Our dealers keep telling us the same thing. Pattern shops, boat builders and stage builders want to mill big pieces in foam, wood and model board, and a gantry mill eats their hall and their budget. I want us to build a six-axis robot arm that rides on a floor track and carries a milling spindle. Plan for 300 a year. The dealers put it up and look after it themselves, mostly on old, uneven concrete, with a forklift and hand tools.

The numbers: 3.2 m reach from the arm's upright axis to the wrist, and 130 kg on the flange with the tool counted in. 8 m of track, at least 5.5 m of working stroke, 1.6 m/s. The arm must turn through at least 300° so it can work on both sides, and its three big axes should do 90°/s. Everything on the floor stays inside a strip 1.6 m wide, the whole lot under 5 t, and people will walk over the track. The tool flange follows ISO 9409-1 with the 160 mm circle and M12. We buy the spindle: 7.5 kW, 24,000 rpm, air-cooled, 29 kg. Our cabinet supplies 400 V three-phase and 24 V. Expect dust and chips for two shifts a day. It has to pass ISO 10218-1, and a trapped person must be freed with the drives off.

Build cost should stay near €95,000 without the cabinet. We have our own mills, lathes, paint line and assembly hall. Around us are foundries, forges, sheet and plate shops, gear cutters, moulders, extruders, spring makers, hardening shops, printing services and board assemblers, plus the usual catalogue suppliers.

## Design

**What 130 kg at 3.2 m asks of each joint**

A hard pose for the shoulder has the lower arm about 55° forward and the forearm level. The flange then stands 1280 × sin 55° + 1592.5 + 200 = 2,841 mm from axis 2, so the payload alone asks 130 × 9.81 × 2.84 = 3.6 kNm. With the arm's own weight I estimate 11.8 kNm, and about 13 kNm with the lower arm fully forward. Axis 3 carries the payload at 1.79 m, which is 2.3 kNm, and about 4.7 kNm with the forearm. At the wrist the payload sits 200 mm from axis 5 and asks 255 Nm.

**Pushing 2.1 t along the floor**

A ball screw of 63 mm with a 40 mm lead would have to turn at 2,400 rpm for 1.6 m/s. Over 7 m it starts to whip near 200 rpm. A rack has no such limit. The helical pinion has 24 teeth of module 4 and runs 320 mm a turn, so 1.6 m/s is 300 rpm, or 3,000 rpm at the motor through a 10:1 planetary gearbox. The motor's 35 Nm gives 35 × 10 / 0.0509 = 6.9 kN, rated 6.3 after losses. At low speed the 10 kN peak accelerates 2,100 kg at 4.8 m/s².

A runaway brings ½ × 2,100 × 1.6² = 2.7 kJ, and the motor's spinning rotor about 0.5 kJ more. The drive pushes on through the buffer's stroke of 80 mm, which at its full 10 kN adds 0.8 kJ. The limit switches cut the drive at least 230 mm ahead of the buffers, though 10 kN needs 3.2 / 10 = 0.32 m to stop the carriage from full speed. In case they fail or come too late, each buffer takes 5 kJ against these 4.0 kJ; one for 3.4 kJ would be 0.6 kJ short.

**A bed that a dealer can lift, and a floor on top of it**

An 8 m welded bed would weigh over 1 t and need a very long mill. Eight cast modules of 1 m go in by forklift. Each stands on four hollow levelling screws that also take the floor anchors. Rails and rack are pushed against milled shoulders, and the rails bridge the module joints.

The rails are size 45, 760 mm apart, under a deck of 5 mm sheet without slots. The carriage's legs reach in sideways below the deck's lip, so chips fall on a floor that is closed but for 2 mm joints. A 1 kN foot in the middle of the 570 mm between posts, spread over 400 mm of sheet, gives 1,000 × 570 / 4 / (400 × 5² / 6) = 85 MPa. On an outer corner, 270 mm past the nearest post, it gives 1,000 × 270 / (400 × 5² / 6) = 162 MPa.

The drive and the energy chain share one side. The chain is fixed at the middle of the stroke, which keeps its free span to 3.43 m, where this heavy series carries about 4 m.

**Helping the shoulder**

Without help axis 2 would need a drive of 13 kNm. A counterweight giving 4.9 kNm on a 0.5 m lever weighs 4,900 / (9.81 × 0.5) = 1,000 kg, and the track would have to accelerate it. So a spring balancer hangs behind the frame. Three nested coil springs pull 16 kN with the arm upright and 32 kN fully forward. At 55°, the hardest pose once they help, that is about 23.7 kN on a 205 mm lever, or 4.9 kNm. Axis 2 is left with about 6.9 kNm.

**One motor for four drives**

That relief lets the track and axes 1 to 3 each use the same type of servo, of 35 Nm, which serves the cost aim. At 85% efficiency, cycloidal reducers turn it into:

- axis 1, 194:1 in all: 5.8 kNm, rated 5.6, on a reducer of 5.6 kNm rated and 14 at start and stop;
- axis 2, 236:1: 7.0 kNm, on a reducer of 7 and 17.5;
- axis 3, 219:1: 6.5 kNm, on a reducer of 6.5 and 16.25.

At 90°/s the motors turn at 2,900 to 3,540 rpm, under their 4,000. Eighteen M16 on a 220 mm circle hold the lower arm to reducer 2. At 103 kN each and a friction of 0.15 they grip 18 × 103 × 0.15 × 0.11 = 31 kNm. Reducer 1 is hollow, so the harness rises through it, and its main bearings carry the frame.

**A wrist that stays narrow**

Driving the wrist from the elbow would need nested shafts 1.6 m long and would fill the way for the cables. The two wrist motors weigh 12 kg together and cost axis 3 only 160 Nm, so they sit in the wrist.

- Axis 4: a motor of 24 Nm beside the forearm drives two spur stages, 51.6:1, for 1.2 kNm.
- Axis 5: a motor in line with the axis would stick out by its 200 mm. It lies across the root of the fork instead and drives three spur stages, 105:1, for 1.1 kNm against the payload's 255 Nm.
- Axis 6: a hollow motor and a 145:1 reducer give 600 Nm, which holds 130 kg with its centre 200 mm off the axis (255 Nm) twice over.

**Iron, sheet and gears for 300 a year**

The bed, base, frame, arms and wrist are ductile iron, sand cast and milled. At this volume patterns pay, and casting gives hollow links with oil rooms and bosses that would take many welds. Aluminium would save weight but is less than half as stiff in the same outline. Castings carry 3 mm of stock on machined faces. The arm's larger covers are cast aluminium. Deck, side covers, hood and trays are laser-cut sheet and need no tools of their own. Wrist gears are 16MnCr5, hobbed and case hardened, with only their seats ground, so the teeth are cut thin enough to allow for distortion.

Motors, reducers, rails, rack, bearings, chain and buffers are bought.

**Keeping leads out of the chips**

The harness runs inside base, frame, lower arm and forearm. It comes outside in loops past axes 2 and 3, round the elbow and where it branches to motors 1 to 4. At axis 5 it lies as a loose coil under a cover. The spindle's four leads pass along the middle of axis 6 in a tube and twist there, so no loop hangs near the cutter.

**Putting it up and looking after it**

The bed is levelled, spliced and fitted with rails and rack, then with the carriage's legs, the deck and the carriage table. Base, reducer 1 and frame go on as one unit, followed by lower arm, balancer, upper arm, wrist and spindle. The balancer's needle bearings are pressed into the bare frame, because an anvil cannot get behind the ears later. The balancer is closed in a press at the works. Let go there, the rod would draw in until its eye pressed on the shell's nose, and with the lower arm upright it would be 5 mm short of its pin. So that the dealer needs no hydraulic tool, a jacking screw is put on in the press, holds the rod out and comes with the machine: an M20 in a 20 mm steel bridge, which is screwed to the access cover's four M6 threads and presses on the rod's end. At 16 kN it asks about 0.2 × 16,000 × 0.02 = 64 Nm of the spanner, and each M6 carries 4 kN. The arm's gearboxes have screw plugs for oil, and pairs of gauge seats find each arm axis's zero.

**Check against the brief**

The model that follows doesn't have the jacking screw, a loose tool that is still to be drawn, or the rack's brushes and the button for the track's brake that are asked for here. The button holds up the model's release, and so do the sums for the buffers' posts and the floor anchors and the buyer's answer on axes 2 and 3, because frame and lower arm are cast round reducer 2.

- Reach: met, 320 + 1280 × sin 85° + √(1592.5² + 200²) = 3,200 mm.
- 130 kg: to be tested. Axis 2 holds an estimated 6.9 of its 7.0 kNm in its worst pose, with the payload's centre on the flange. So thin a margin is to be worked out again from the finished castings and the measured springs. A centre 200 mm further out adds 0.26 kNm and goes over the rating. Does the buyer accept that and the slower lift below, or must axis 2 get a larger motor and reducer, and axis 3 a larger motor? A payload of 130 kg on top of the spindle would overload it.
- Track: met, 8 m with about 6.1 m of working stroke.
- 1.6 m/s and 90°/s: met as speeds, but missed by axes 2 and 3 when they lift 130 kg through their worst poses: 6.9 × 1.57 = 10.8 kW and 4.7 × 1.57 = 7.4 kW, each from a motor of 5.5. Axis 2 has its rated torque only up to 38°/s and the track its rated force only up to 0.8 m/s (1,500 rpm at the motor), so cycle times are to be tested.
- Turning range: met, 340°.
- Floor strip: met, 1.41 m from bed foot to chain guard.
- Mass: met, 1,405 + 35 + 400 + 8 × 286 = 4,128 kg by budget. The finished iron may add about 100 kg.
- Walking on the deck: to be tested at the corners, which need thicker sheet if they stay bent.
- Flange: met, eleven M12 and a dowel on 160 mm.
- Spindle and supply: met, 7.5 kW, 24,000 rpm, air-cooled and 29 kg, on 400 V three-phase and 24 V.
- Uneven floor: met up to 15 mm of fall, where the levelling screws end flush with the bed; beyond that the feet need plates. The anchors' pull on old concrete is to be worked out.
- Forklift and hand tools: met for lifting, with 1 m modules of 286 kg and an arm in pieces; open for the balancer until the jacking screw that holds its rod out is drawn.
- Dust over two shifts: to be tested. The rack lies open beside the side cover and needs a brush on each side of its pinion, as the carriage runs both ways. They aren't in the model yet.
- ISO 10218-1: to be assessed. Every axis has a brake.
- Freeing a trapped person: to be tested for the arm, where six buttons release the brakes one by one as long as the cabinet's 24 V is on; a loaded axis sinks once released and must be held up first. A warning plate beside the buttons says so, and that the balancer can swing the lower arm up when the forearm is folded back. Missed here for the track: its brake has no button and must be released from the cabinet. It must get one on the carriage, whose place and lead through the energy chain are to be worked out.
- Cost: not costed. The shared motor type, the balancer, tool-free sheet covers and catalogue track parts serve it.

Weak spots:

- The makers of reducers 1 and 3 must confirm the ratings of these long frames, and for reducer 1 also that its main bearings take the arm's tilting moment of over 13 kNm.
- The springs work close to their fatigue limit, and their maker must confirm the life. The outer spring gives 43% of the pull. If it breaks, axis 2's brake must hold 6.9 + 0.43 × 4.9 = 9.0 kNm, or 38 Nm at the motor, and up to 40 Nm with the arm further forward and the payload's centre further out. The motor is ordered with a brake of 45 Nm, and its maker must confirm that at the 0.8 A for which the wiring is laid out.
- A buffer that takes 2.7 + 0.8 + 0.5 = 4.0 kJ at 85% efficiency pushes on its post with 4.0 / (0.08 × 0.85) = 59 kN. The posts and the bed's pads under them are to be worked out for that force.
- The last mesh of axis 5 is cut with 0.18 mm of backlash at a radius of 105 mm. That is up to 0.75 mm at the cutter, 435 mm from the axis, and the earlier stages add about 0.2 mm and axis 4's last mesh up to 0.6 mm. That rules out fine metal work. The buyer must say whether it does for patterns; if not, the wrist's teeth must be ground after hardening.

design.py (build123d, millimetres) builds the pieces and their assembly, and ends with product, the parts list, where each made piece names the folder of its shop programs. Part 1 of 5:

FILE: design.py
"""Six-axis industrial arm, 3.2 m reach, with a milling spindle, on a covered 8 m floor track."""
import math
from collections import defaultdict, namedtuple

from build123d import *


# ---------------------------------------------------------------- axes
# The arm's pieces are drawn with x forward, y to the arm's left and z up.
BASE_HEIGHT = 400
SHOULDER = (320, 780)
LOWER_ARM = 1280
ELBOW_OFFSET = 200
FOREARM = 1592.5
HAND = 200
POSE = {1: 22, 2: 27.5, 3: 38.5, 4: 26, 5: 86, 6: 22}
RANGE = {1: (-170, 170), 2: (-65, 85), 3: (-180, 70), 4: (-300, 300), 5: (-120, 120), 6: (-360, 360)}
TRAVEL = (-3315, 3380)  # from buffer to buffer; the limit switches leave a working stroke of 6.1 m

# ---------------------------------------------------------------- shop sizes
STOCK = 3  # on cast faces that are machined
LEAD_IN = 1
SPOT_FACE = 2  # depth of the cut seat under a screw's head on a casting
EDGE_BREAK, BRUSHED_EDGE = 0.4, 0.3
SLIP = 0.04  # comes off a spigot or shaft that slides in
WIDE_SLIP = 0.15  # the same where the seat or the spigot is milled
TIGHT = 0.03  # goes onto a shaft that is pressed in
SNUG = 0.01  # k6, on a motor's shaft and on a journal
SHRUNK, TUBE_SHRUNK = 0.05, 0.08  # under a wheel or ring that is put on hot; under the tube's wheel
SHIM = 0.5  # picked at fitting to set a pair of bearings
RING_GRIP = 0.04  # comes off the seat of a bearing's outer ring
PITCH = {3: 0.5, 4: 0.7, 5: 0.8, 6: 1, 8: 1.25, 10: 1.5, 12: 1.75, 16: 2, 20: 2.5, 24: 3}
CLEAR = {3: 3.4, 4: 4.5, 5: 5.5, 6: 6.6, 8: 9, 10: 11, 12: 13.5, 16: 17.5, 24: 28}
HEAD = {3: 5.5, 4: 7, 5: 8.5, 6: 10, 8: 13, 10: 16, 12: 18, 16: 24}  # ISO 4762
CENTRE = (0, 0)

# Machined features. side: where the tool comes from; at: the two other coordinates; floor, top: along the side's axis.
Bore = namedtuple("Bore", "side at d floor top core mouth", defaults=(0, None))  # core: diameter left standing; mouth: level of a seat's lead-in
Flat = namedtuple("Flat", "side box floor top corner turn", defaults=(11, 0))
Holes = namedtuple("Holes", "side at d top depth kind pitch", defaults=("drill", None))  # kind: drill, tap, ream, flat, pin (blind, reamed in a jig)
BACKLASH = 0.12  # off each gear's teeth on the track and axis 1
RUN_OUT_PLAY, QUENCH_GROWTH = 0.04, 0.001  # off the teeth on axes 4 and 5: for run-out and the centres' error, and for a wheel that grows by this share
Gear = namedtuple("Gear", "module teeth shift start end backlash helix", defaults=(0,))


def polar(radius, angle, about=CENTRE):
    return about[0] + radius * math.cos(math.radians(angle)), about[1] + radius * math.sin(math.radians(angle))


def ring(count, circle, about=CENTRE, start=None):
    """Places on a bolt circle, half a step off the first axis unless a start is given."""
    return [polar(circle / 2, (180 / count if start is None else start) + 360 * k / count, about) for k in range(count)]


def grid(firsts, seconds):
    return [(a, b) for a in firsts for b in seconds]


def xyz(axis, at, level):
    return {"x": (level, at[0], at[1]), "y": (at[0], level, at[1]), "z": (at[0], at[1], level)}[axis[-1]]


def sense(side):
    return -1 if side[0] == "-" else 1


def seat(side, at, level, turn=0):
    """A place on a face, with z pointing out of it."""
    return Location(Plane(xyz(side, at, level), xyz(side, (1, 0), 0), xyz(side, CENTRE, sense(side)))) * Rot(0, 0, turn)


# ---------------------------------------------------------------- sketches and features
def corners(points):
    """An outline from its corners (a, b) or (a, b, radius), as the circles that it wraps."""
    circles = []
    for before, here, after in zip([points[-1], *points], points, [*points[1:], points[0]]):
        corner, radius = Vector(*here[:2]), here[2] if len(here) > 2 else 0
        back, on = (Vector(*before[:2]) - corner).normalized(), (Vector(*after[:2]) - corner).normalized()
        turn = on.cross(back).Z
        centre = corner + (back + on) * (radius / abs(turn)) if radius else corner
        circles.append((centre.X, centre.Y, math.copysign(radius, turn)))
    return circles


def box(a0, a1, b0, b1, radius=0):
    return corners([(a0, b0, radius), (a1, b0, radius), (a1, b1, radius), (a0, b1, radius)])


def inset(outline, by):
    return [(a, b, r - by) for a, b, r in outline]


def sketch(outline, place):
    """The face inside a belt of lines and arcs round circles (a, b, radius); a negative radius is a hollow corner."""
    pairs = list(zip(outline, [*outline[1:], outline[0]]))
    normals = [math.degrees(math.atan2(q[1] - p[1], q[0] - p[0]) - math.acos((p[2] - q[2]) / math.dist(p[:2], q[:2]))) for p, q in pairs]
    edges = []
    for (p, q), arrive, leave in zip(pairs, [normals[-1], *normals], normals):
        if p[2]:
            sweep_angle = (leave - arrive) % 360 - (360 if p[2] < 0 else 0)
            edges.append(Edge.make_three_point_arc(*(place(polar(p[2], arrive + sweep_angle * k / 2, p)) for k in range(3))))
        edges.append(Edge.make_line(place(polar(p[2], leave, p)), place(polar(q[2], leave, q))))
    return Face(Wire(edges))


def section(axis, outline, level):
    return sketch(outline, lambda at: xyz(axis, at, level))


def prism(axis, outline, start, end, mode=Mode.ADD):
    return extrude(section(axis, outline, start), abs(end - start), dir=xyz(axis, CENTRE, math.copysign(1, end - start)), mode=mode)


def lofted(axis, rows, mode=Mode.ADD, ruled=True):
    loft([section(axis, outline, level) for level, outline in rows], ruled=ruled, mode=mode)


def drafted(axis, outline, steps, mode=Mode.ADD):
    """One outline, set in by so much at each level: steps of (level, inset)."""
    lofted(axis, [(level, inset(outline, by)) for level, by in steps], mode)


def revolved(axis, profile, at=CENTRE, mode=Mode.ADD):
    """A profile of (radius, level[, corner radius]) turned about an axis."""
    face = sketch(corners(profile), lambda p: xyz(axis, (at[0], at[1] - p[0]), p[1]))
    return revolve(face, Axis(xyz(axis, at, 0), xyz(axis, CENTRE, 1)), mode=mode)


def rounds(axis, d, start, end, places=(CENTRE,), mode=Mode.ADD):
    with Locations(*(seat("+" + axis[-1], at, (start + end) / 2) for at in places)):
        Cylinder(d / 2, abs(end - start), mode=mode)


def cones(axis, d_start, d_end, start, end, places=(CENTRE,), mode=Mode.ADD):
    with Locations(*(seat(("+" if end > start else "-") + axis[-1], at, (start + end) / 2) for at in places)):
        Cone(d_start / 2, d_end / 2, abs(end - start), mode=mode)


def tap_drill(holes):
    """Diameter and depth of the hole under a thread."""
    pitch = holes.pitch or PITCH[holes.d]
    return holes.d - pitch, holes.depth + 2 * pitch


def reamer_drill(holes):
    return round(holes.d - 0.3, 2), holes.depth + 1


def flat_outline(flat):
    middle = (sum(flat.box[:2]) / 2, sum(flat.box[2:]) / 2)
    return [(*polar(b - middle[1], flat.turn + 90, polar(a - middle[0], flat.turn, middle)), radius) for a, b, radius in box(*flat.box, flat.corner)]


def bore_profile(bore):
    out, wall = sense(bore.side), bore.d / 2
    if bore.mouth is None:
        upper = [(wall, bore.top), (bore.core / 2, bore.top)]
    else:
        upper = [(wall, bore.mouth - out * LEAD_IN), (wall + 2 * LEAD_IN, bore.mouth + out * LEAD_IN), (bore.core / 2, bore.mouth + out * LEAD_IN)]
    return [(bore.core / 2, bore.floor), (wall, bore.floor), *upper]


def hole_profile(holes):
    profile = [(0, holes.top)]
    for d, depth in [(holes.d, holes.depth)] + ([tap_drill(holes)] if holes.kind == "tap" else [reamer_drill(holes)] if holes.kind == "ream" else []):
        profile += [(d / 2, profile[-1][1]), (d / 2, holes.top - sense(holes.side) * depth)]
    return [*profile, (0, profile[-1][1] - sense(holes.side) * 0.3 * holes.d * (holes.kind == "pin"))]


def machine(cuts):
    """Faces and bores first, then the holes."""
    faces = [prism(cut.side, flat_outline(cut), cut.floor, cut.top, Mode.PRIVATE) for cut in cuts if isinstance(cut, Flat)]
    bores = [revolved(cut.side, bore_profile(cut), cut.at, Mode.PRIVATE) for cut in cuts if isinstance(cut, Bore)]
    holes = [revolved(cut.side, hole_profile(cut), at, Mode.PRIVATE) for cut in cuts if isinstance(cut, Holes) for at in cut.at]
    for features in (faces + bores, holes):
        if features:
            add(features, mode=Mode.SUBTRACT)


def machined(blank, cuts):
    with BuildPart() as piece:
        add(blank)
        machine(cuts)
    return piece.part


def oil_holes(side, places, top, depth):
    return Holes(side, places, 10, top, depth, "tap", 1)  # M10x1 for DIN 910 plugs


def brushed(blank, sheet):
    """A sheet piece with the edges of its cut outline broken."""
    with BuildPart() as piece:
        add(blank)
        cut_faces = [face for face in piece.faces() if 2 * face.area < sheet * face.outer_wire().length]
        chamfer([edge for edge in piece.edges() if not edge.is_closed and sum(edge in face.edges() for face in cut_faces) == 1], BRUSHED_EDGE)
    return piece.part


def joint_face(cover, side):
    return max(cover.faces().filter_by(GeomType.PLANE).group_by(Axis((0, 0, 0), xyz(side, CENTRE, sense(side))))[-1], key=lambda face: face.area)


def rim_broken(cover, side):
    with BuildPart() as piece:
        add(cover)
        chamfer([edge for edge in joint_face(piece, side).outer_wire().edges() if edge.length > 30], EDGE_BREAK)
    return piece.part


def spot_faces(side, places, screw, top):
    return Holes(side, places, {6: 11, 8: 15, 16: 26}[screw], top, SPOT_FACE, "flat")  # DIN 974


def gauge_seat(side, at, top):
    return Holes(side, [at], 6, top, 8, "pin")  # one each side of an axis: a two-pin gauge drops into both at the axis's zero


def strip(path, thickness, radius):
    """The section of bent sheet whose right-hand face runs along a path of square corners."""
    ways = [(Vector(*q) - Vector(*p)).normalized() for p, q in zip(path, path[1:])]
    right, left = [], []
    for point, arrive, leave in zip(path, [ways[0], *ways], [*ways, ways[-1]]):
        turn = round(arrive.cross(leave).Z)
        across = (arrive + leave if turn else arrive) * thickness
        right.append((*point, {0: 0, 1: radius + thickness, -1: radius}[turn]))
        left.append((point[0] - across.Y, point[1] + across.X, {0: 0, 1: radius, -1: radius + thickness}[turn]))
    return corners(right + left[::-1])


def stepped(start, steps, edge=0.5, inside=False, sharp=None):
    """A lathe profile (radius, level) from steps of (diameter, end level); edges are chamfered, but for those of one diameter."""
    way, profile = -1 if inside else 1, []
    for k, (d, end) in enumerate(steps):
        proud = [d not in (0, sharp) and (not 0 <= n < len(steps) or way * (d - steps[n][0]) > 2 * edge) for n in (k - 1, k + 1)]
        profile += [(d / 2 - way * edge, start), (d / 2, start + edge)] if proud[0] else [(d / 2, start)]
        profile += [(d / 2, end - edge), (d / 2 - way * edge, end)] if proud[1] else [(d / 2, end)]
        start = end
    return profile


Turned = namedtuple("Turned", "start outside inside", defaults=((),))  # steps of (diameter, end level) along z


def turned(shape, sharp=None):
    bore = stepped(shape.start, shape.inside or [(0, shape.outside[-1][1])], inside=True)
    revolved("z", stepped(shape.start, shape.outside, sharp=sharp) + bore[::-1])


def lathe_piece(shape, cuts=()):
    with BuildPart() as piece:
        turned(shape)
        machine(cuts)
    return piece.part


def tube(outer, inner, start, end):
    with BuildPart() as piece:
        rounds("z", outer, start, end)
        rounds("z", inner, start, end, mode=Mode.SUBTRACT)
    return piece.part


# ---------------------------------------------------------------- gears
KEYS = {19: (6, 2.5), 24: (8, 3), 25: (8, 3), 32: (10, 3), 40: (12, 3), 110: (16, 4)}  # shaft: key's width, height over the shaft
KEY_SEAT, KEY_PLAY = 4, 0.3


def slant(gear):
    """How much longer a size is round a helical gear than square to its teeth."""
    return 1 / math.cos(math.radians(gear.helix))


def pitch_circle(gear):
    return gear.module * gear.teeth * slant(gear)


def tip(gear):
    return gear.module * (gear.teeth * slant(gear) + 2 + 2 * gear.shift)


def centres(one, other):
    return one.module * (one.teeth + other.teeth) / 2


def tooth_outline(gear):
    """Involute teeth of 20 degrees, the first on +x."""
    pressure, pitch_radius = math.atan(math.tan(math.radians(20)) * slant(gear)), pitch_circle(gear) / 2
    base, outer = pitch_radius * math.cos(pressure), tip(gear) / 2
    root = tip(gear) / 2 - 2.25 * gear.module
    involute = lambda angle: math.tan(angle) - angle
    thickness = gear.module * (slant(gear) * math.pi / 2 + 2 * gear.shift * math.tan(pressure)) - gear.backlash
    half = lambda r: math.degrees(thickness / 2 / pitch_radius + involute(pressure) - involute(math.acos(min(base / r, 1))))
    foot, step, edges = max(base, root), 360 / gear.teeth, []
    flared = half(foot) + math.degrees(0.12 * (foot - root) / root)
    flank = [foot + (outer - foot) * (k / 5) ** 1.5 for k in range(6)]
    for middle in (k * step for k in range(gear.teeth)):
        for hand in (-1, 1):
            edges.append(Edge.make_spline([Vector(polar(r, middle + hand * half(r))) for r in flank]))
            if foot > root:
                edges.append(Edge.make_line(polar(root, middle + hand * flared), polar(foot, middle + hand * half(foot))))
        edges.append(Edge.make_three_point_arc(*(polar(outer, middle + k * half(outer)) for k in (-1, 0, 1))))
        edges.append(Edge.make_three_point_arc(*(polar(root, middle + a) for a in (flared, step / 2, step - flared))))
    return Wire(edges)


def keyway(shaft, start, end):
    width, height = KEYS[shaft]
    prism("z", box(0, shaft / 2 + height + KEY_PLAY, -width / 2, width / 2), start, end, Mode.SUBTRACT)


def shaft_key(shaft, start, end):
    width, height = KEYS[shaft]
    prism("x", [(0, start + width / 2, width / 2 - 0.01), (0, end - width / 2, width / 2 - 0.01)], shaft / 2 - KEY_SEAT, shaft / 2 + height)


def key_seat(shaft, start, end):
    width = KEYS[shaft][0]
    return Flat("+x", (-width / 2, width / 2, start, end), shaft / 2 - KEY_SEAT, shaft / 2 + 1, width / 2 - 0.5)


def gear_piece(blank, gear, keyed=None, cuts=()):
    rim = tip(gear) - 5 * gear.module
    with BuildPart() as piece:
        turned(blank._replace(outside=[(rim if d == tip(gear) else d, end) for d, end in blank.outside]), sharp=rim)
        if keyed:
            keyway(keyed, blank.start, blank.outside[-1][1])
        machine(cuts)
        teeth, width = Face(tooth_outline(gear), [Wire.make_circle(rim / 2 - 1)]).moved(Pos(0, 0, gear.start)), gear.end - gear.start
        if gear.helix:
            teeth = teeth.fillet_2d(0.45 * gear.module, teeth.outer_wire().vertices().sort_by_distance((0, 0, gear.start))[:2 * gear.teeth])
            twist = math.degrees(2 * width * math.tan(math.radians(gear.helix)) / pitch_circle(gear))
            add(Solid.extrude_linear_with_rotation(teeth.rotate(Axis.Z, -twist / 2), (0, 0, gear.start), (0, 0, width), twist))
        else:
            extrude(teeth, width, dir=(0, 0, 1))
    return piece.part


def make_key(shaft, length):
    with BuildPart() as piece:
        shaft_key(shaft, 0, length)
    return piece.part


# ---------------------------------------------------------------- servo motors, bought: flange face on z = 0, shaft toward -z, sockets on +x, but the tilt motor's on its rear end
Servo = namedtuple("Servo", "name side length flat circle screw flange pilot shaft reach key centre sockets kg rating")  # key: from and to; centre: the thread in the shaft's end
LARGE = Servo("Large motor", 176, 265, 54, 200, 10, 18, 130, 32, 55, (-52, -16), 12, 110, 27, "5.5 kW, 35 N m, 75 N m peak, 4000 rpm at most, 45 N m holding")
MEDIUM = Servo("Forearm motor", 166, 285, 54, 190, 8, 16, 110, 24, 45, (-42, -12), 6, 190, 19, "3.8 kW, 24 N m, 45 N m peak, 3000 rpm at most")
SMALL = Servo("Tilt motor", 116, 200, 36, 130, 8, 16, 80, 19, 46, (-22, -4), 6, None, 8, "2.4 kW, 11 N m, 24 N m peak, 3000 rpm at most")
TINY = Servo("Flange motor", 96, 165, 28, 108, 8, 12, 70, 25, 35, (-32, -16), None, 62, 4, "1.5 kW, 5 N m, 12 N m peak, 5000 rpm at most, hollow shaft")
SPIGOT, CASE_WALL = 4, 13
LARGE_INSIDE = (164, 114, [(22, 158), (160, 176), (176, 207), (217, 238)])  # a stack 120 long on a rotor of 114: 14 kPa in the air gap at 35 N m
# The spindle's leads cross axis 6 along its middle, in a tube that turns with the flange. Its far end runs in a seal in the motor's shaft and a bush in the end cover
LEAD_WAY, LEAD_BUNDLE = 13, 6.2
LEAD_SEAL, LEAD_BUSH, LEAD_GROMMET = (12, 22, 7), (12, 14, 10), (16, 10)
GROMMET_SEAT = TINY.length - 6
CORD, GROOVE = 3, (4, 2.4)  # O-ring cord; its groove's width and depth


def ring_groove(d, level):
    revolved("z", [(d / 2 + k * GROOVE[0] / 2, level + h) for k, h in ((-1, 0), (1, 0), (1, GROOVE[1]), (-1, GROOVE[1]))], mode=Mode.SUBTRACT)


def make_o_ring(pilot):
    with BuildPart() as piece:
        Torus(pilot / 2 + CORD, CORD / 2)
    return piece.part


def motor_sockets(m):
    """Mouths of the power socket and of the resolver socket."""
    if m.sockets is None:
        return [seat("+z", (0, k * 30), m.length + 4) for k in (-1, 1)]
    apart, high = (24, 16) if m.side > 150 else (10, 4)
    return [seat("+x", (k * apart, m.sockets), m.side / 2 + high) for k in (-1, 1)]


def motor_inside(m):
    """Bore of the case, diameter of the rotor, and where stator, rear bearing, brake and resolver lie"""
    if m is LARGE:
        return LARGE_INSIDE
    return m.side - 2 * CASE_WALL, m.side / 2, [(round(a * m.length), round(b * m.length)) for a, b in ((0.13, 0.55), (0.58, 0.64), (0.64, 0.78), (0.82, 0.9))]


def centre_hole(m):
    return Holes("-z", [CENTRE], m.centre, -m.reach, 2 * m.centre + 4)


def make_motor_case(m):
    half, notch = m.side / 2, (m.circle / 2 - HEAD[m.screw] / 2 - 3) * math.sqrt(2) - m.flat
    quarters = lambda points: corners([(a * c - b * s, a * s + b * c) for c, s in ((1, 0), (0, 1), (-1, 0), (0, -1)) for a, b in points])
    bore, _, (stator, shield, brake, resolver) = motor_inside(m)
    with BuildPart() as case:
        prism("z", quarters([(half, half - 7), (half - 7, half)]), 0, m.flange)
        prism("z", quarters([(half, m.flat), (notch, m.flat), (m.flat, notch), (m.flat, half)]), m.flange, m.length)
        with Locations((0, 0, brake[1])), PolarLocations(half, 4):
            Box(2, m.side, 1.5, mode=Mode.SUBTRACT)  # seam of the end cover
        if m is LARGE:
            prism("y", corners([(-half, m.length - 36), (14 - half, m.length), (-half, m.length)]), -half, half, Mode.SUBTRACT)
        rounds("z", m.pilot - SLIP, -SPIGOT, 0)
        ring_groove(m.pilot + 2 * CORD, 0)
        for mouth, d in zip(motor_sockets(m), (23, 12) if m.side > 150 else (18, 16)):
            with Locations(mouth):
                Cylinder(d / 2, 17, align=(Align.CENTER, Align.CENTER, Align.MAX))
        seat_r, room, rear_room = m.shaft, bore / 2, half - CASE_WALL
        revolved("z", [(0, -SPIGOT), (m.shaft / 2 + 2, -SPIGOT), (m.shaft / 2 + 2, 2), (seat_r, 2), (seat_r, m.flange + 2), (room, m.flange + 2), (room, shield[0]), (seat_r, shield[0]),
                       (seat_r, shield[1]), (rear_room, shield[1]), (rear_room, resolver[1]), (0, resolver[1])], mode=Mode.SUBTRACT)
        rounds("z", CLEAR[m.screw], 0, m.flange, ring(4, m.circle), Mode.SUBTRACT)
        if m is TINY:
            rounds("z", LEAD_BUSH[1], resolver[1], GROMMET_SEAT, mode=Mode.SUBTRACT)
            rounds("z", LEAD_GROMMET[0], GROMMET_SEAT, m.length, mode=Mode.SUBTRACT)
    return case.part


def make_motor_rotor(m):
    _, rotor, (stator, shield, brake, resolver) = motor_inside(m)
    with BuildPart() as piece:
        turned(Turned(-m.reach, [(m.shaft + SNUG, 0), (m.shaft + 2.9, 2 + shield[1] - shield[0]), (m.shaft + 9, stator[0] + 8), (rotor, stator[1] - 8), (m.shaft + 9, shield[0]), (m.shaft + 2.9, resolver[1] - 2)]))
        shaft_key(m.shaft, *m.key)
        if m.centre:
            machine([centre_hole(m)])
        if m is TINY:
            rounds("z", LEAD_WAY, -m.reach, m.length, mode=Mode.SUBTRACT)
            rounds("z", LEAD_SEAL[1], resolver[1] - 2 - LEAD_SEAL[2], m.length, mode=Mode.SUBTRACT)
    return piece.part


def make_motor_stator(m):
    bore, rotor, ((start, end), *_) = motor_inside(m)
    inner, outer = rotor / 2 + 0.8, bore / 2
    with BuildPart() as piece:
        revolved("z", [(inner, start + 8), (inner + 3, start + 8), (inner + 3, start, 2), (outer - 2, start, 2), (outer - 2, start + 8), (outer, start + 8),
                       (outer, end - 8), (outer - 2, end - 8), (outer - 2, end, 2), (inner + 3, end, 2), (inner + 3, end - 8), (inner, end - 8)])
    return piece.part


def make_motor_bearing(m):
    start, end = motor_inside(m)[2][1]
    return tube(2 * m.shaft, m.shaft + 3, 0, end - start)


def make_motor_brake(m):
    return tube(m.side - 2 * CASE_WALL - 4, m.shaft + 3.2, *motor_inside(m)[2][2])


def make_motor_resolver(m):
    return tube(m.shaft + 30, m.shaft + 3.6, *motor_inside(m)[2][3])


# A motor's pinion slides onto the keyed shaft by hand, and a centre screw draws it against the shaft's end, so no pressing force passes through the motor's bearings
Pinion = namedtuple("Pinion", "name motor blank gear screw_seat screw_length")
PUSH_FIT, SOCKET_RELIEF = 0.03, 2  # a bore of F7 on the k6 shaft; the socket's floor is relieved so deep inside its seating ring


def shaft_socket(m, relief, mouth):
    return [(0, -m.reach - SOCKET_RELIEF), (relief, -m.reach), (m.shaft + PUSH_FIT, mouth)]


def keyway_run_out(p):
    """The cross hole in which the blind keyway ends."""
    width, hub = KEYS[p.motor.shaft][0], p.blank.outside[-1][0] / 2
    return Holes("+x", [(0, p.motor.key[0] + width / 2 - 1)], width + 1, hub, hub - p.motor.shaft / 4)


def pinion_screw_holes(p):
    nose, screw = p.blank.start, p.motor.centre
    counterbore = [Holes("-z", [CENTRE], HEAD[screw] + 1, nose, p.screw_seat - nose, "flat")] if p.screw_seat > nose else []
    return [*counterbore, Holes("-z", [CENTRE], CLEAR[screw], nose, 2 - p.motor.reach - nose)]


def motor_pinion(p):
    with BuildPart() as piece:
        add(gear_piece(p.blank, p.gear, cuts=[keyway_run_out(p), *pinion_screw_holes(p)]))
        keyway(p.motor.shaft, keyway_run_out(p).at[0][1], p.blank.outside[-1][1])
    return piece.part


def motor_seat(m, side, at, face, wall, turn=0):
    """Pilot bore and four tapped holes."""
    out = sense(side)
    return [Bore(side, at, m.pilot, face - out * (wall + 1), face + out * STOCK, mouth=face), Holes(side, ring(4, m.circle, at, 45 + turn), m.screw, face, 1.5 * m.screw + 5, "tap")]


# ---------------------------------------------------------------- cycloidal reducers, bought: case flange on z = 0, output toward +z
Reducer = namedtuple("Reducer", "name flange thick body depth circle count screw output face out_circle out_count out_screw bore ratio kg out_ring torques sunk", defaults=(None, 0))  # torques: rated and start-stop, N m; sunk: depth of the flange's counterbores
REDUCER = {1: Reducer("Reducer 1", 440, 28, 370, 108, 410, 16, 12, 330, 62, 280, 12, 16, 140, 75, 115, 240, (5600, 14000)),
           2: Reducer("Reducer 2", 395, 30, 345, 110, 374, 24, 12, 315, 60, 220, 18, 16, 62, 236, 102, 150, (7000, 17500)),
           3: Reducer("Reducer 3", 350, 42, 300, 63, 326, 24, 12, 270, 107, 220, 18, 16, 58, 219, 80, 150, (6500, 16250), 12),
           6: Reducer("Reducer 6", 180, 16, 138, 42, 163, 8, 8, 120, 45, 82, 12, 8, 40, 145, 9, 45)}
# Reducers 1 to 3 are of a compact series; reducers 1 and 3 are long frames, and reducer 3 is ordered with a flange as wide as the elbow's hub.
REGISTER = 5  # depth of the recess that centres an output
CASE_WALL = 13  # round the pin ring, at most
DRAIN_PORT, OUTPUT_DOWEL = (178, 0), (53, 0)  # under reducer 1; in the output of reducer 6


def reducer_inside(r):
    """Radius of the pin ring, height of a main bearing, and the levels of the two bearings and the two discs."""
    low, high = -r.depth, r.face - 10
    bearing = round((high - low) / 5)
    disc = (high - low - 2 * bearing - 12) / 2
    return max(r.output / 2 + 2, r.body / 2 - CASE_WALL), bearing, disc, (low + 4, high - 4 - bearing), (low + bearing + 6, low + bearing + 6 + disc)


def make_reducer_case(r):
    pins, *_ = reducer_inside(r)
    low, high, lip = -r.depth, r.face - 10, r.output / 2 + 0.05
    with BuildPart() as case:
        revolved("z", stepped(low, [(r.body - WIDE_SLIP, 0), (r.flange, r.thick), (r.body, high)], 1) + [(lip, high), (lip, high - 3.95), (pins, high - 3.95), (pins, low + 3.95), (lip, low + 3.95), (lip, low)])
        ring_groove(r.body + 2 * CORD, 0)
        rounds("z", CLEAR[r.screw], 0, r.thick, ring(r.count, r.circle), Mode.SUBTRACT)
        if r.sunk:
            rounds("z", HEAD[r.screw] + 2, r.thick - r.sunk, r.thick, ring(r.count, r.circle), Mode.SUBTRACT)
        if r is REDUCER[1]:
            machine([Holes("-z", [DRAIN_PORT], 6, low, 11), Holes("+x", [(0, low + 7.5)], 5, DRAIN_PORT[0], 10)])
    return case.part


def make_reducer_carrier(r):
    pins, bearing, disc, bearings, discs = reducer_inside(r)
    rim, race, bolts = (r.output - WIDE_SLIP) / 2, pins - bearing / 2, ring(r.out_count, r.out_circle)
    with BuildPart() as carrier:
        revolved("z", [(r.bore / 2, -r.depth), (rim, -r.depth), (rim, bearings[0]), (race, bearings[0]), (race, discs[0]), (r.bore / 2, discs[0])])
        revolved("z", [(r.bore / 2, discs[1] + disc), (race, discs[1] + disc), (race, bearings[1] + bearing), (rim, bearings[1] + bearing), (rim, r.face - 1), (rim - 1, r.face), (r.bore / 2, r.face)])
        rounds("z", 2 * r.out_screw - 4, discs[0], discs[1] + disc, bolts)
        ring_groove(r.out_ring + 2 * CORD, r.face - GROOVE[1])
        if r is REDUCER[1]:
            machine([Holes("-z", bolts, CLEAR[16], -r.depth, r.depth + r.face), Holes("-z", bolts, 26, -r.depth, 14, "flat")])
        else:
            machine([Holes("+z", bolts, r.out_screw, r.face, 2 * r.out_screw)])
        if r is REDUCER[6]:
            machine([dowel_holes("+z", [OUTPUT_DOWEL], r.face)])
    return carrier.part


def make_reducer_bearing(r):
    pins, bearing, *_ = reducer_inside(r)
    return tube(2 * pins - 0.1, 2 * pins - bearing, 0, bearing)


def make_reducer_disc(r):
    pins, _, disc, *_ = reducer_inside(r)
    with BuildPart() as piece:
        rounds("z", 2 * pins - 3.4, 0.5, disc - 0.5, [(1.5, 0)])  # lobes
        rounds("z", r.bore + 3, 0, disc, mode=Mode.SUBTRACT)
        rounds("z", 2 * r.out_screw, 0, disc, ring(r.out_count, r.out_circle), Mode.SUBTRACT)
    return piece.part


def make_reducer_input(r, m, motor_face):
    """The input gear, with a keyed socket for the motor's shaft; motor_face lies so far under the case flange."""
    mouth, bottom = 12 - motor_face, m.reach - motor_face
    with BuildPart() as piece:
        turned(Turned(mouth, [(r.bore - 2, r.face - 6)]))
        rounds("z", m.shaft, mouth, bottom, mode=Mode.SUBTRACT)
        keyway(m.shaft, mouth, bottom)
        if m is TINY:
            rounds("z", LEAD_WAY, bottom, r.face, mode=Mode.SUBTRACT)
    return piece.part


def reducer_seat(r, side, at, face, rim, land):
    """Recess for the case flange under a rim, pilot bore over a land, and the tapped ring."""
    out = sense(side)
    return [Bore(side, at, r.flange + 3, face, rim + out), Bore(side, at, r.body, face - out * land, face, mouth=face), Holes(side, ring(r.count, r.circle, at), r.screw, face, 2 * r.screw + 1, "tap")]


# ---------------------------------------------------------------- bearings, seals and small bought parts
Bearing = namedtuple("Bearing", "name kind bore outer width grams")
GEAR_BEARING = Bearing("Gear bearing", "taper roller bearing 30204", 20, 47, 15.25, 120)
TUBE_FRONT = Bearing("Front tube bearing", "taper roller bearing 32930", 150, 210, 38, 3900)
TUBE_REAR = Bearing("Rear tube bearing", "taper roller bearing 32926", 130, 180, 32, 2400)
TILT_BEARING = Bearing("Tilt bearing", "taper roller bearing LL420549/LL420510", 101.6, 134.9, 15.9, 600)
NEEDLE_BEARING = Bearing("Needle bearing", "drawn cup needle bearing HK 4020", 40, 47, 20, 54)
NEEDLE_SEAL = (NEEDLE_BEARING.bore, NEEDLE_BEARING.outer, 4)  # one on each side keeps the grease in
LIP_GRIP = 0.4  # the free lip of such a ring lies so far inside its shaft
PINION_BEARING = Bearing("Pinion bearing", "deep groove ball bearing 6303", 17, 47, 14, 115)
EYE_BEARING = Bearing("Eye bearing", "sealed spherical roller bearing 22208", 40, 80, 23, 520)


def raceway(b, gap):
    """The outer ring's back lies on z = 0, the inner ring's on z = width."""
    middle, depth = (b.bore + b.outer) / 4 + gap, (b.outer - b.bore) / 2
    if "taper" in b.kind:
        return [(middle + 0.1 * depth, 0), (middle + 0.35 * depth, 0.78 * b.width)]
    return [(middle, 0), (middle, 0.2 * b.width), (middle + 0.25 * depth, b.width / 2), (middle, 0.8 * b.width), (middle, b.width)]


def make_outer_ring(b):
    track = raceway(b, 0.05)
    with BuildPart() as piece:
        revolved("z", [*track, (b.outer / 2, track[-1][1]), (b.outer / 2, 1), (b.outer / 2 - 1, 0)])
    return piece.part


def make_inner_ring(b):
    track = raceway(b, 0)
    if "taper" in b.kind:
        (r0, _), (r1, z1) = track
        track = [(r0 + (r1 - r0) * 1.25 / z1, 1.25), (r1, z1), (r0, b.width)]
    with BuildPart() as piece:
        revolved("z", [*track, (b.bore / 2 + 1, b.width), (b.bore / 2, b.width - 1), (b.bore / 2, track[0][1])])
    return piece.part


def make_lip_seal(shaft, outer, width):
    wall = min(1, (outer - shaft) / 20)
    heel, lip, rim = shaft / 2 + 2 * wall, shaft / 2 + 4 * wall, outer / 2 - 3 * wall
    with BuildPart() as piece:
        revolved("z", [(heel, 0), (outer / 2, 0), (outer / 2, width), (rim, width), (rim, 3), (lip, 3), (lip, width - 2), (shaft / 2, width - 2), (shaft / 2, width - 4)])
    return piece.part


def make_needle_seal():
    shaft, outer, width = NEEDLE_SEAL
    heel, rim = shaft / 2 + 1, outer / 2 - 1
    with BuildPart() as piece:
        revolved("z", [(heel, 0), (outer / 2, 0), (outer / 2, width), (rim, width), (rim, 1.5), (heel + 0.5, 1.5), (heel - 0.3, width - 0.5), (shaft / 2 - LIP_GRIP, width - 1)])
    return piece.part


def hexagon(across):
    return corners(ring(6, across / math.cos(math.radians(30)), start=0))


def make_screw(d, length):
    with BuildPart() as screw:
        turned(Turned(-length, [(d, 0), (HEAD[d], d)]))
        prism("z", hexagon(round(0.82 * d)), 0.45 * d, d, Mode.SUBTRACT)
    return screw.part


def make_button_screw():
    with BuildPart() as screw:  # ISO 7380 M6x12
        revolved("z", [(0, -12), (2.4, -12), (3, -11.4), (3, 0), (5.25, 0), (5.25, 0.5), (3.6, 3.3, 3), (0, 3.3)])
        prism("z", hexagon(4), 1, 3.3, Mode.SUBTRACT)
    return screw.part


def make_countersunk_screw():
    with BuildPart() as screw:  # ISO 10642 M4x10
        revolved("z", [(0, -10), (1.6, -10), (2, -9.6), (2, -2.48), (4.48, 0), (0, 0)])
        prism("z", hexagon(2.5), -1.7, 0, Mode.SUBTRACT)
    return screw.part


def make_base_bolt():
    with BuildPart() as bolt:  # ISO 4017 M24x80
        turned(Turned(-80, [(24, 0)]))
        prism("z", hexagon(36), 0, 15)
    return bolt.part


def make_washer():
    return tube(44, 25, 0, 4)  # ISO 7089 M24


COVER_DOWEL, DOWEL_SLOT = (6, 20), 7


def make_dowel(d, length):
    return lathe_piece(Turned(0, [(d, length)]))  # ISO 2338


def dowel_holes(side, places, face, kind="ream"):
    return Holes(side, places, COVER_DOWEL[0], face, COVER_DOWEL[1] / 2 + 1, kind)


def hole_and_slot(side, places, face):
    """A cover's two dowel seats: the hole locates it, and the slot, which points at the hole, only keeps it from turning."""
    (slot, hole), (d, length) = places, COVER_DOWEL
    toward = math.degrees(math.atan2(hole[1] - slot[1], hole[0] - slot[0]))
    outline = (slot[0] - DOWEL_SLOT / 2, slot[0] + DOWEL_SLOT / 2, slot[1] - d / 2, slot[1] + d / 2)
    return [dowel_holes(side, [hole], face), Flat(side, outline, face - sense(side) * (length / 2 + 1), face + sense(side), d / 2 - 0.5, toward)]


def make_shim(b):
    return tube(b.outer - 0.2, b.outer - 8, 0, SHIM)


def make_whole_bearing(b):
    return tube(b.outer, b.bore, 0, b.width)


EARTH_FACE = 6


def make_earth_stud():
    with BuildPart() as stud:
        turned(Turned(-9, [(6, EARTH_FACE + 9)]))
        prism("z", hexagon(10), 0, EARTH_FACE)
        prism("z", hexagon(10), EARTH_FACE + 1.5, EARTH_FACE + 6.5)  # its nut, over the ring terminal
    return stud.part


def make_oil_plug():
    with BuildPart() as plug:  # DIN 910 M10x1
        turned(Turned(-8, [(10, 0), (14, 3)]))
        prism("z", hexagon(10), 3, 9)
    return plug.part


Buffer = namedtuple("Buffer", "name d height stud length grams")
ARM_DAMPER = Buffer("Arm damper", 40, 20, 8, 14, 45)
ELBOW_DAMPER = Buffer("Elbow damper", 24, 15, 6, 10, 14)


def make_buffer(b):
    with BuildPart() as piece:
        revolved("z", [(0, -b.length), (b.stud / 2, -b.length), (b.stud / 2, 0), (b.d / 2, 0), (0.45 * b.d, b.height, 3), (0, b.height)])
    return piece.part


# Cable bracket: one M8 screw through the foot; the harness is strapped on the raised tongue.
BRACKET_SHEET, BRACKET_RISE, BRACKET_TIE = 2, 20, 40
BRACKET_PATH = [(-12, 0), (18, 0), (18, BRACKET_RISE - BRACKET_SHEET), (58, BRACKET_RISE - BRACKET_SHEET)]


def make_cable_bracket():
    with BuildPart() as bracket:
        prism("y", strip(BRACKET_PATH, BRACKET_SHEET, BRACKET_SHEET), -10, 10)
        rounds("z", CLEAR[8], 0, BRACKET_SHEET, mode=Mode.SUBTRACT)
        for edge in (-10, 10):
            prism("z", box(BRACKET_TIE - 7, BRACKET_TIE + 7, edge - 3, edge + 3, 1), 10, 30, Mode.SUBTRACT)
    return bracket.part


# ---------------------------------------------------------------- track: x across, y along, z from the floor
MODULE, MODULES, TRACK_END = 1000, 8, 3850
TRACK_START = TRACK_END - MODULES * MODULE
MODULE_Y = [TRACK_END - MODULE * (k + 0.5) for k in range(MODULES)]
HALF_MODULE = MODULE / 2 - 1
TRACK_HALF, DECK, BED_UNDER = 450, 295, 50
DECK_SHEET, DECK_LIP, COVER_SHEET, SIDE_TOP = 5, 25, 3, 232  # the carriage reaches in sideways under the deck's lip
DECK_SEAT, SIDE_SEAT = DECK - DECK_SHEET, TRACK_HALF - COVER_SHEET
SLEEPERS, SLEEPER_HALF, FOOT_REACH, FOOT_TOP = (-310, 190), 60, 505, 125
RAIL_X, RAIL_SEAT, RAIL_HALF, RAIL_HEIGHT, BLOCK_HALF, BLOCK_HEIGHT = 380, 175, 22.5, 38, 60, 60  # size 45 profile rail
RAIL_SCREWS = [hand * (27.5 + 105 * k) for hand in (-1, 1) for k in range(5)]  # rails of 1 m, butted at the middle of each module, bridge the joints
RACK_SCREW_X, RACK_SEAT, RACK_BACK, RACK_LINE, RACK_HEIGHT = 476, 130, 464, 500, 40
RACK_MODULE, RACK_TEETH = 4, 75  # the standard helical rack: at 19.53 degrees, module 4 gives just 75 teeth to a length of 1 m, with a screw every 125
RACK_PITCH = MODULE / RACK_TEETH
RACK_HELIX = math.degrees(math.acos(math.pi * RACK_MODULE / RACK_PITCH))
RACK_SCREWS = [hand * (62.5 + 125 * k) for hand in (-1, 1) for k in range(4)]
DATUM_EDGE = 5  # height of the shoulders that rails and rack are pushed against
PAD_X, PAD_HALF, PAD_UNDER, PAD_SEAT = 270, 38, 85, 130  # pads for the splice plates; two, diagonally opposite, are long enough for a buffer post
SPLICE_Y, STOP_SCREWS, STOP_DOWELS, STOP_REACH, STOP_DOWEL = -35, (-35, -95, -165, -225), (-65, -195), 250, (16, 40)  # from the module's end
PADS = [(x, end, STOP_REACH if x * end > 0 else 60) for x, end in grid((-PAD_X, PAD_X), (-1, 1))]
PAD_SCREWS, PAD_DOWELS = ([(x, end * (MODULE / 2 + y)) for x, end, reach in PADS for y in places if -y < reach] for places in (STOP_SCREWS, STOP_DOWELS))
SWITCH_AT, SWITCH_Z, SWITCH_FACE = (285, 165), 250, 309
DECK_POSTS = grid((-SWITCH_AT[0], SWITCH_AT[0]), (-SWITCH_AT[1], SWITCH_AT[1])) + grid((-180, 180), (-470, 470))
SIDE_LUGS = [y + 40 for y in SLEEPERS]
NEAR_SCREWS, FAR_SCREWS, END_SCREWS = grid(SIDE_LUGS, (145, 190)), grid(SIDE_LUGS, [190]), grid((-RAIL_X, RAIL_X), [100])
LEVELLERS, LEVELLER_THREAD = grid((-428, 428), [y - 10 for y in SLEEPERS]), 27  # open to the sky until the deck goes on
RAIL_RIB = [(352, BED_UNDER), (406, BED_UNDER), (406, 66), (392, 74), (392, 140), (406, 150), (406, RAIL_SEAT + DATUM_EDGE), (346, RAIL_SEAT + DATUM_EDGE), (346, 154), (368, 140), (368, 74), (352, 66)]
RACK_RIB = [(464, BED_UNDER), (488, BED_UNDER), (488, 98), (494, 104), (494, RACK_SEAT + DATUM_EDGE), (451, RACK_SEAT + DATUM_EDGE), (451, 110), (464, 98)]
BED_EARTH = Holes("+x", [(SLEEPERS[0], 90)], 6, FOOT_REACH - 0.5, 12, "tap")

BED_JIG = [Holes("+z", grid((-130, 130), [y + k * 25 for y in SLEEPERS for k in (-1, 1)]), 9, FOOT_TOP, 20), BED_EARTH, Holes("-x", NEAR_SCREWS, 6, -SIDE_SEAT, 12, "tap"), Holes("+x", FAR_SCREWS, 6, SIDE_SEAT, 12, "tap"),
           *(Holes(side, END_SCREWS, 12, sense(side) * HALF_MODULE, 22, "tap") for side in ("-y", "+y")), Holes("-x", [(SWITCH_AT[1], SWITCH_Z)], 12, SWITCH_AT[0] - 17, 34, "tap", 1)]
BED_CUTS = [*(Flat("+z", (*sorted((hand * (RAIL_X - RAIL_HALF), hand * (RAIL_X + 30))), -540, 540), RAIL_SEAT, RAIL_SEAT + DATUM_EDGE + 1) for hand in (-1, 1)),
            Flat("+z", (RACK_BACK, RACK_BACK + 34, -540, 540), RACK_SEAT, RACK_SEAT + DATUM_EDGE + 1),
            *(Bore("+z", at, 50, DECK_SEAT, DECK_SEAT + STOCK + 1) for at in DECK_POSTS),
            *(Flat("+z", (x - PAD_HALF - 6, x + PAD_HALF + 6, *sorted((end * (MODULE / 2 - reach - 8), end * 520))), PAD_SEAT, PAD_SEAT + STOCK + 1) for x, end, reach in PADS),
            Holes("+z", PAD_SCREWS, 16, PAD_SEAT, 32, "tap"), Holes("+z", PAD_DOWELS, STOP_DOWEL[0], PAD_SEAT, PAD_SEAT - PAD_UNDER + 1, "ream"),
            Holes("+z", grid((-RAIL_X, RAIL_X), RAIL_SCREWS), 12, RAIL_SEAT, 24, "tap"), Holes("+z", grid([RACK_SCREW_X], RACK_SCREWS), 10, RACK_SEAT, 20, "tap"),
            Holes("+z", DECK_POSTS, 6, DECK_SEAT, 12, "tap"), Holes("+z", LEVELLERS, LEVELLER_THREAD, FOOT_TOP, 82, "tap", 2)]


def bed_casting():
    with BuildPart() as bed:
        for y in SLEEPERS:
            drafted("z", box(-FOOT_REACH, FOOT_REACH, y - SLEEPER_HALF, y + SLEEPER_HALF, 6), [(BED_UNDER, 0), (FOOT_TOP, 1.5)])
            drafted("z", box(14 - FOOT_REACH, RACK_SCREW_X, y - SLEEPER_HALF + 14, y + SLEEPER_HALF - 14, 10), [(BED_UNDER, 0), (FOOT_TOP - 14, 2)], Mode.SUBTRACT)
        for rib in (RAIL_RIB, [(-x, z) for x, z in RAIL_RIB[::-1]], RACK_RIB):
            prism("y", corners(rib), -HALF_MODULE, HALF_MODULE)
        for x, end, reach in PADS:
            along = sorted((end * (MODULE / 2 - reach), end * HALF_MODULE))
            prism("z", box(x - PAD_HALF, x + PAD_HALF, *along, 6), PAD_UNDER, PAD_SEAT + STOCK)
            prism("z", box(*sorted((x, math.copysign(RAIL_X, x))), *along), PAD_UNDER, PAD_UNDER + 28)
        for x, y in DECK_POSTS:
            prism("z", box(*sorted((x, x + math.copysign(90, x))), y - 9, y + 9), PAD_UNDER, FOOT_TOP - 2)
        cones("z", 38, 30, PAD_UNDER, DECK_SEAT + STOCK, DECK_POSTS)
        cones("z", 48, 52, BED_UNDER, FOOT_TOP - 10, LEVELLERS)
        for hand, y in grid((-1, 1), SIDE_LUGS):
            prism("z", box(*sorted((hand * (SIDE_SEAT - 18), hand * SIDE_SEAT)), y - 11, y + 11, 3), FOOT_TOP - 2, FAR_SCREWS[0][1] + 11)
    return bed.part


def make_bed_module():
    return machined(bed_casting(), BED_JIG + BED_CUTS)


LEVELLER_TOP = FOOT_TOP + 15


def make_levelling_foot():
    with BuildPart() as foot:  # the site's M16 anchor is drilled and set through the hollow screw, and its nut locks the setting
        revolved("z", [(CLEAR[16] / 2, 0), (45, 0), (45, 10), (22, 20), (LEVELLER_THREAD / 2, 20), (LEVELLER_THREAD / 2, LEVELLER_TOP), (CLEAR[16] / 2, LEVELLER_TOP)])
        prism("z", hexagon(19), LEVELLER_TOP - 14, LEVELLER_TOP, Mode.SUBTRACT)
    return foot.part


SPLICE_SHEET = 6


def make_splice_plate():
    with BuildPart() as plate:
        prism("z", box(-PAD_HALF, PAD_HALF, -60, 60, 6), 0, SPLICE_SHEET)
        rounds("z", CLEAR[16], 0, SPLICE_SHEET, grid([0], (SPLICE_Y, -SPLICE_Y)), Mode.SUBTRACT)
    return plate.part


SWITCH_LENGTH = 60


def make_limit_switch():
    return lathe_piece(Turned(0, [(12, SWITCH_LENGTH - 10), (10, SWITCH_LENGTH)]))


DECK_PATH = [(TRACK_HALF, DECK - DECK_LIP), (TRACK_HALF, DECK), (-TRACK_HALF, DECK), (-TRACK_HALF, DECK - DECK_LIP)]


def deck_cover_blank():
    with BuildPart() as cover:
        prism("y", strip(DECK_PATH, DECK_SHEET, DECK_SHEET), -HALF_MODULE, HALF_MODULE)
        rounds("z", CLEAR[6], DECK_SEAT, DECK, DECK_POSTS, Mode.SUBTRACT)
    return cover.part


def make_deck_cover():
    return brushed(deck_cover_blank(), DECK_SHEET)


NEAR_COVER, FAR_COVER = (BED_UNDER, NEAR_SCREWS), (FOOT_TOP + 2, FAR_SCREWS)


def side_cover(bottom, holes):
    with BuildPart() as cover:
        prism("z", box(-HALF_MODULE, HALF_MODULE, bottom, SIDE_TOP), 0, COVER_SHEET)
        rounds("z", CLEAR[6], 0, COVER_SHEET, holes, Mode.SUBTRACT)
        for y in SLEEPERS if bottom < FOOT_TOP else ():
            prism("z", box(y - SLEEPER_HALF - 2, y + SLEEPER_HALF + 2, 0, FOOT_TOP + 2, 3), 0, COVER_SHEET, Mode.SUBTRACT)
    return cover.part


def make_near_cover():
    return brushed(side_cover(*NEAR_COVER), COVER_SHEET)


def make_far_cover():
    return brushed(side_cover(*FAR_COVER), COVER_SHEET)


# End plate and posts: y = 0 is the end of the bed
END_SHEET = 6
END_BACK = HALF_MODULE - MODULE / 2
END_FACE = END_BACK + END_SHEET
# A runaway carriage, 2100 kg at 1.6 m/s with the drive's full 10 kN and its spinning rotor behind it, brings 4.0 kJ; the buffers take that with about 59 kN.
STOP_X, BUFFER_Z, BUFFER_POST, STOP_FOOT_TOP, STOP_HEEL = 365, 372, (80, 60, 415), 245, 100  # the post's width, depth and top
BUFFER_D, BUFFER_THREAD, BUFFER_NUT = 75, 64, 10
Absorber = namedtuple("Absorber", "name ahead behind stroke grams")
FAR_BUFFER, NEAR_BUFFER = Absorber("Track buffer", 95, 180, 80, 6000), Absorber("Long track buffer", 320, 76, 80, 9500)
Post = namedtuple("Post", "name x width depth bottom top screw_x screws")
POST_SCREWS = (140, 270)
FLAG_POST = Post("Flag post", -465, 80, 60, 0, 380, -436, POST_SCREWS)
SWITCH_POST = Post("Cam post", 255, 40, 40, STOP_FOOT_TOP, 340, 255, POST_SCREWS[1:])
FLAG_X, FLAG_HALF = -485, 20
FLAG_PATH, FLAG_SCREWS = [(END_FACE, 200), (END_FACE, FLAG_POST.top), (-60, FLAG_POST.top)], grid([FLAG_X], (220, 340))
BUFFER_POST_CUTS = [Flat("-z", (PAD_X - PAD_HALF - 10, STOP_X + 50, -STOP_REACH - 70, END_FACE + STOP_HEEL + 35), PAD_SEAT, PAD_SEAT - STOCK - 1, 31.5),
                    Holes("-z", grid([PAD_X], STOP_DOWELS), STOP_DOWEL[0], PAD_SEAT, STOP_DOWEL[1] / 2 + 2, "ream"), Holes("+z", grid([PAD_X], STOP_SCREWS), CLEAR[16], STOP_FOOT_TOP, STOP_FOOT_TOP - PAD_SEAT + 1),
                    spot_faces("+z", grid([PAD_X], STOP_SCREWS), 16, STOP_FOOT_TOP),
                    Bore("+y", (STOP_X, BUFFER_Z), BUFFER_THREAD + 1, END_FACE - 1, END_FACE + BUFFER_POST[1] + 1, mouth=END_FACE + BUFFER_POST[1]), Holes("-y", [(STOP_X, POST_SCREWS[1])], 12, END_FACE, 24, "tap")]


def end_plate_blank():
    with BuildPart() as plate:  # seen from the track
        prism("z", box(-TRACK_HALF, TRACK_HALF, BED_UNDER, DECK), 0, END_SHEET)
        prism("z", box(PAD_X - PAD_HALF - 3, PAD_X + PAD_HALF + 3, 0, STOP_FOOT_TOP + 3, 3), 0, END_SHEET, Mode.SUBTRACT)
        rounds("z", CLEAR[12], 0, END_SHEET, END_SCREWS + BUFFER_POST_CUTS[-1].at + [(post.screw_x, z) for post in (FLAG_POST, SWITCH_POST) for z in post.screws], Mode.SUBTRACT)
    return plate.part


def make_end_plate():
    return brushed(end_plate_blank(), END_SHEET)


def buffer_post_casting():
    (width, depth, top), under, heel = BUFFER_POST, PAD_SEAT - STOCK, END_FACE + STOP_HEEL
    with BuildPart() as post:
        prism("z", corners([(PAD_X - PAD_HALF, -STOP_REACH, 8), (PAD_X + PAD_HALF, -STOP_REACH, 8), (PAD_X + PAD_HALF, END_FACE, 3), (STOP_X, END_FACE), (STOP_X, heel), (PAD_X - PAD_HALF, heel, 30)]), under, STOP_FOOT_TOP)
        prism("x", corners([(END_FACE, under), (heel, under), (heel, STOP_FOOT_TOP), (END_FACE + depth, DECK + 10, 40), (END_FACE + depth, top, 3), (END_FACE, top, 3)]), STOP_X - width / 2, STOP_X + width / 2)
        rounds("y", BUFFER_THREAD + 1 - 2 * STOCK, END_FACE, heel, [(STOP_X, BUFFER_Z)], Mode.SUBTRACT)
        prism("x", box(END_FACE + 26, heel - 24, PAD_SEAT + 24, STOP_FOOT_TOP - 22, 14), PAD_X - PAD_HALF, STOP_X + width / 2 - 18, Mode.SUBTRACT)
        for side in (PAD_X - PAD_HALF, PAD_X + PAD_HALF):
            prism("x", box(20 - STOP_REACH, -15, PAD_SEAT + 28, STOP_FOOT_TOP - 30, 14), side - 14, side + 14, Mode.SUBTRACT)
    return post.part


def make_buffer_post():
    return machined(buffer_post_casting(), BUFFER_POST_CUTS)


def make_absorber(a):
    return lathe_piece(Turned(-a.behind, [(BUFFER_THREAD, 0), (BUFFER_D, a.ahead)]))


def ring_nut(outer, thread, height):
    with BuildPart() as nut:
        turned(Turned(0, [(outer, height)], [(thread, height)]))
        with PolarLocations(outer / 2, 4):
            Box(round(outer / 14), round(outer / 12), 2 * height, mode=Mode.SUBTRACT)
    return nut.part


def make_buffer_nut():
    return ring_nut(BUFFER_POST[0], BUFFER_THREAD, BUFFER_NUT)


def post_holes(post):
    flag = [Holes("-y", [(x - post.x, z) for x, z in FLAG_SCREWS], 6, 0, 12, "tap")] if post is FLAG_POST else []
    return [Holes("-y", grid([post.screw_x - post.x], post.screws), 12, 0, 28, "tap"), *flag]


def end_post(post):
    with BuildPart() as piece:
        prism("z", box(-post.width / 2, post.width / 2, 0, post.depth), post.bottom, post.top)
        machine(post_holes(post))
    return piece.part


def make_flag_post():
    return end_post(FLAG_POST)


def make_cam_post():
    return end_post(SWITCH_POST)


def make_flag():
    with BuildPart() as flag:  # the track's zero is set from its edge
        prism("x", strip(FLAG_PATH, COVER_SHEET, COVER_SHEET), FLAG_X - FLAG_HALF, FLAG_X + FLAG_HALF)
        rounds("y", CLEAR[6], END_FACE - COVER_SHEET, END_FACE, FLAG_SCREWS, Mode.SUBTRACT)
    return flag.part


GUARD_X, GUARD_END, GUARD_LENGTH, GUARDS, GUARD_ANGLE = 865, 4450, 1500, 5, (40, 80, 6)
GUARD_CUTS = [Holes("-z", grid((150, GUARD_LENGTH - 150), [24]), CLEAR[10], 0, GUARD_ANGLE[2] + 1)]  # for the floor anchors


def make_chain_guard():
    foot, height, wall = GUARD_ANGLE
    with BuildPart() as guard:
        prism("x", corners([(0, 0), (foot, 0), (foot, wall), (wall, wall), (wall, height), (0, height)]), 1, GUARD_LENGTH - 1)
        machine(GUARD_CUTS)
    return guard.part


def rail_section(gap=0):
    side = RAIL_HALF + gap
    right = [(side, 0), (side, 12 + gap), (16 + gap, 18 + gap), (16 + gap, 24 - gap), (side, 30 - gap), (side, 34 + gap), (side - 4, RAIL_HEIGHT + gap)]
    return corners(right + [(-x, z) for x, z in right[::-1]])


RAIL_HOLES = [y + k for y in MODULE_Y for k in RAIL_SCREWS]
RACK_HOLES = [y + k for y in MODULE_Y for k in RACK_SCREWS]
RACK_SPAN = (TRACK_START + 2, TRACK_END - 2)
RAIL_GRIP, RACK_GRIP = 21, 29
BLOCK_HOLES, BLOCK_Y, CARRIAGE_MIDDLE = grid((-50, 50), (-40, 40)), (-335, 335), -65


def make_rail():
    with BuildPart() as rail:
        prism("y", rail_section(), *RACK_SPAN)
        machine([Holes("+z", grid([0], RAIL_HOLES), 14, RAIL_HEIGHT, RAIL_HEIGHT), Holes("+z", grid([0], RAIL_HOLES), 20, RAIL_HEIGHT, RAIL_HEIGHT - RAIL_GRIP, "flat")])
    return rail.part


def make_rail_block():
    with BuildPart() as block:
        prism("y", box(-43, 43, 9.5, BLOCK_HEIGHT - 1), -85, 85)
        prism("y", box(-BLOCK_HALF, BLOCK_HALF, BLOCK_HEIGHT - 22, BLOCK_HEIGHT), -64, 64)
        prism("y", rail_section(0.04), -85, 85, Mode.SUBTRACT)
        machine([Holes("+z", BLOCK_HOLES, 12, BLOCK_HEIGHT, 22)])
    return block.part


TRACK_GEAR, FELT_GEAR = (Gear(RACK_MODULE, teeth, 0, 0, width, BACKLASH, -RACK_HELIX) for teeth, width in ((24, 38), (18, 30)))  # left-handed; the drive's pinion runs 320 a turn
DRIVE_AT = (RACK_LINE + pitch_circle(TRACK_GEAR) / 2, -678)
FELT_AT = (RACK_LINE + pitch_circle(FELT_GEAR) / 2, DRIVE_AT[1] + 125)


def rack_gap(height):
    """Where the rack's first gap lies, so far above its seat."""
    return TRACK_START + (height - RACK_HEIGHT / 2) * math.tan(math.radians(RACK_HELIX))


def make_rack():
    module, flank = RACK_MODULE, math.tan(math.radians(20)) * slant(TRACK_GEAR)
    gap = [(module, -1), (-1.25 * module, -1), (-1.25 * module, 1), (module, 1)]
    teeth = [(RACK_LINE + x, rack_gap(0) + k * RACK_PITCH + hand * (RACK_PITCH / 4 + 0.05 + x * flank)) for k in range(1, MODULES * RACK_TEETH) for x, hand in gap][2:-2]
    holes, neck = grid([RACK_SCREW_X], RACK_HOLES), RACK_LINE - 2 * module
    with BuildPart() as rack:
        prism("z", box(RACK_BACK, neck, *RACK_SPAN), 0, RACK_HEIGHT)
        machine([Holes("+z", holes, CLEAR[10], RACK_HEIGHT, RACK_HEIGHT), Holes("+z", holes, 17.5, RACK_HEIGHT, RACK_HEIGHT - RACK_GRIP, "flat")])
        add(Solid.extrude(section("z", corners([(neck, teeth[0][1]), *teeth, (neck, teeth[-1][1])]), 0), (0, rack_gap(RACK_HEIGHT) - rack_gap(0), RACK_HEIGHT)))
    return rack.part


# ---------------------------------------------------------------- carriage
TABLE_UNDER, TABLE_SKIN, TABLE_HALF = BASE_HEIGHT - 40, 2.5, 495  # the seats for feet, legs and drive are milled so deep into the plate
TABLE_TOP = BASE_HEIGHT + TABLE_SKIN
LEG_UNDER, LEG_FOOT, LEG_GRIP, LEG_X, LEG_WEB = RAIL_SEAT + BLOCK_HEIGHT, 31, 29, 475, 40
LEG_HALF, WEB_HALF, LEG_EDGE = 430, 350, RAIL_X - BLOCK_HALF - 8  # a lip along the edge lines up the runner blocks
LEG_SCREWS, LEG_DOWELS = (-325, -255, -130, 0, 130, 255, 325), (-195, 195)
BASE_CIRCLE, FOOT_SEAT = 800, (160, 376)
BASE_BOLTS = [polar(BASE_CIRCLE / 2, diagonal + k * 7.5) for diagonal in (45, 135, 225, 315) for k in (-1, 1)]
BASE_SLEEVES = ring(2, BASE_CIRCLE, start=45)
TABLE_SLEEVES = [(-y, x) for x, y in BASE_SLEEVES]
TABLE_SCREWS, TABLE_DOWELS = (grid((-LEG_X, LEG_X), [CARRIAGE_MIDDLE + y for y in places]) for places in (LEG_SCREWS, LEG_DOWELS))
DRIVE_SCREWS, DRIVE_DOWELS, TABLE_DOWEL = grid((482, 622), (-562, -442)), [(476, -532), (628, -472)], (12, 60)
TABLE_WAY, TABLE_WAY_D = (552, -478), 84
LUBRICATOR_FRONT = -536
LUBRICATOR_SCREWS = grid((512, 592), [LUBRICATOR_FRONT + 10])
TABLE_OUTLINE = corners([(TABLE_HALF, 290, 20), (405, 380, 6), (-405, 380, 6), (-TABLE_HALF, 290, 20), (-TABLE_HALF, -430, 20), (-405, -520, 6), (460, -520, 12), (460, -582, 6), (644, -582, 6), (644, -420, 6), (TABLE_HALF, -400, 12)])
TABLE_JIG = [Holes("+z", grid((-110, 110), (-440, -150, 150)), 9, TABLE_TOP, 48)]
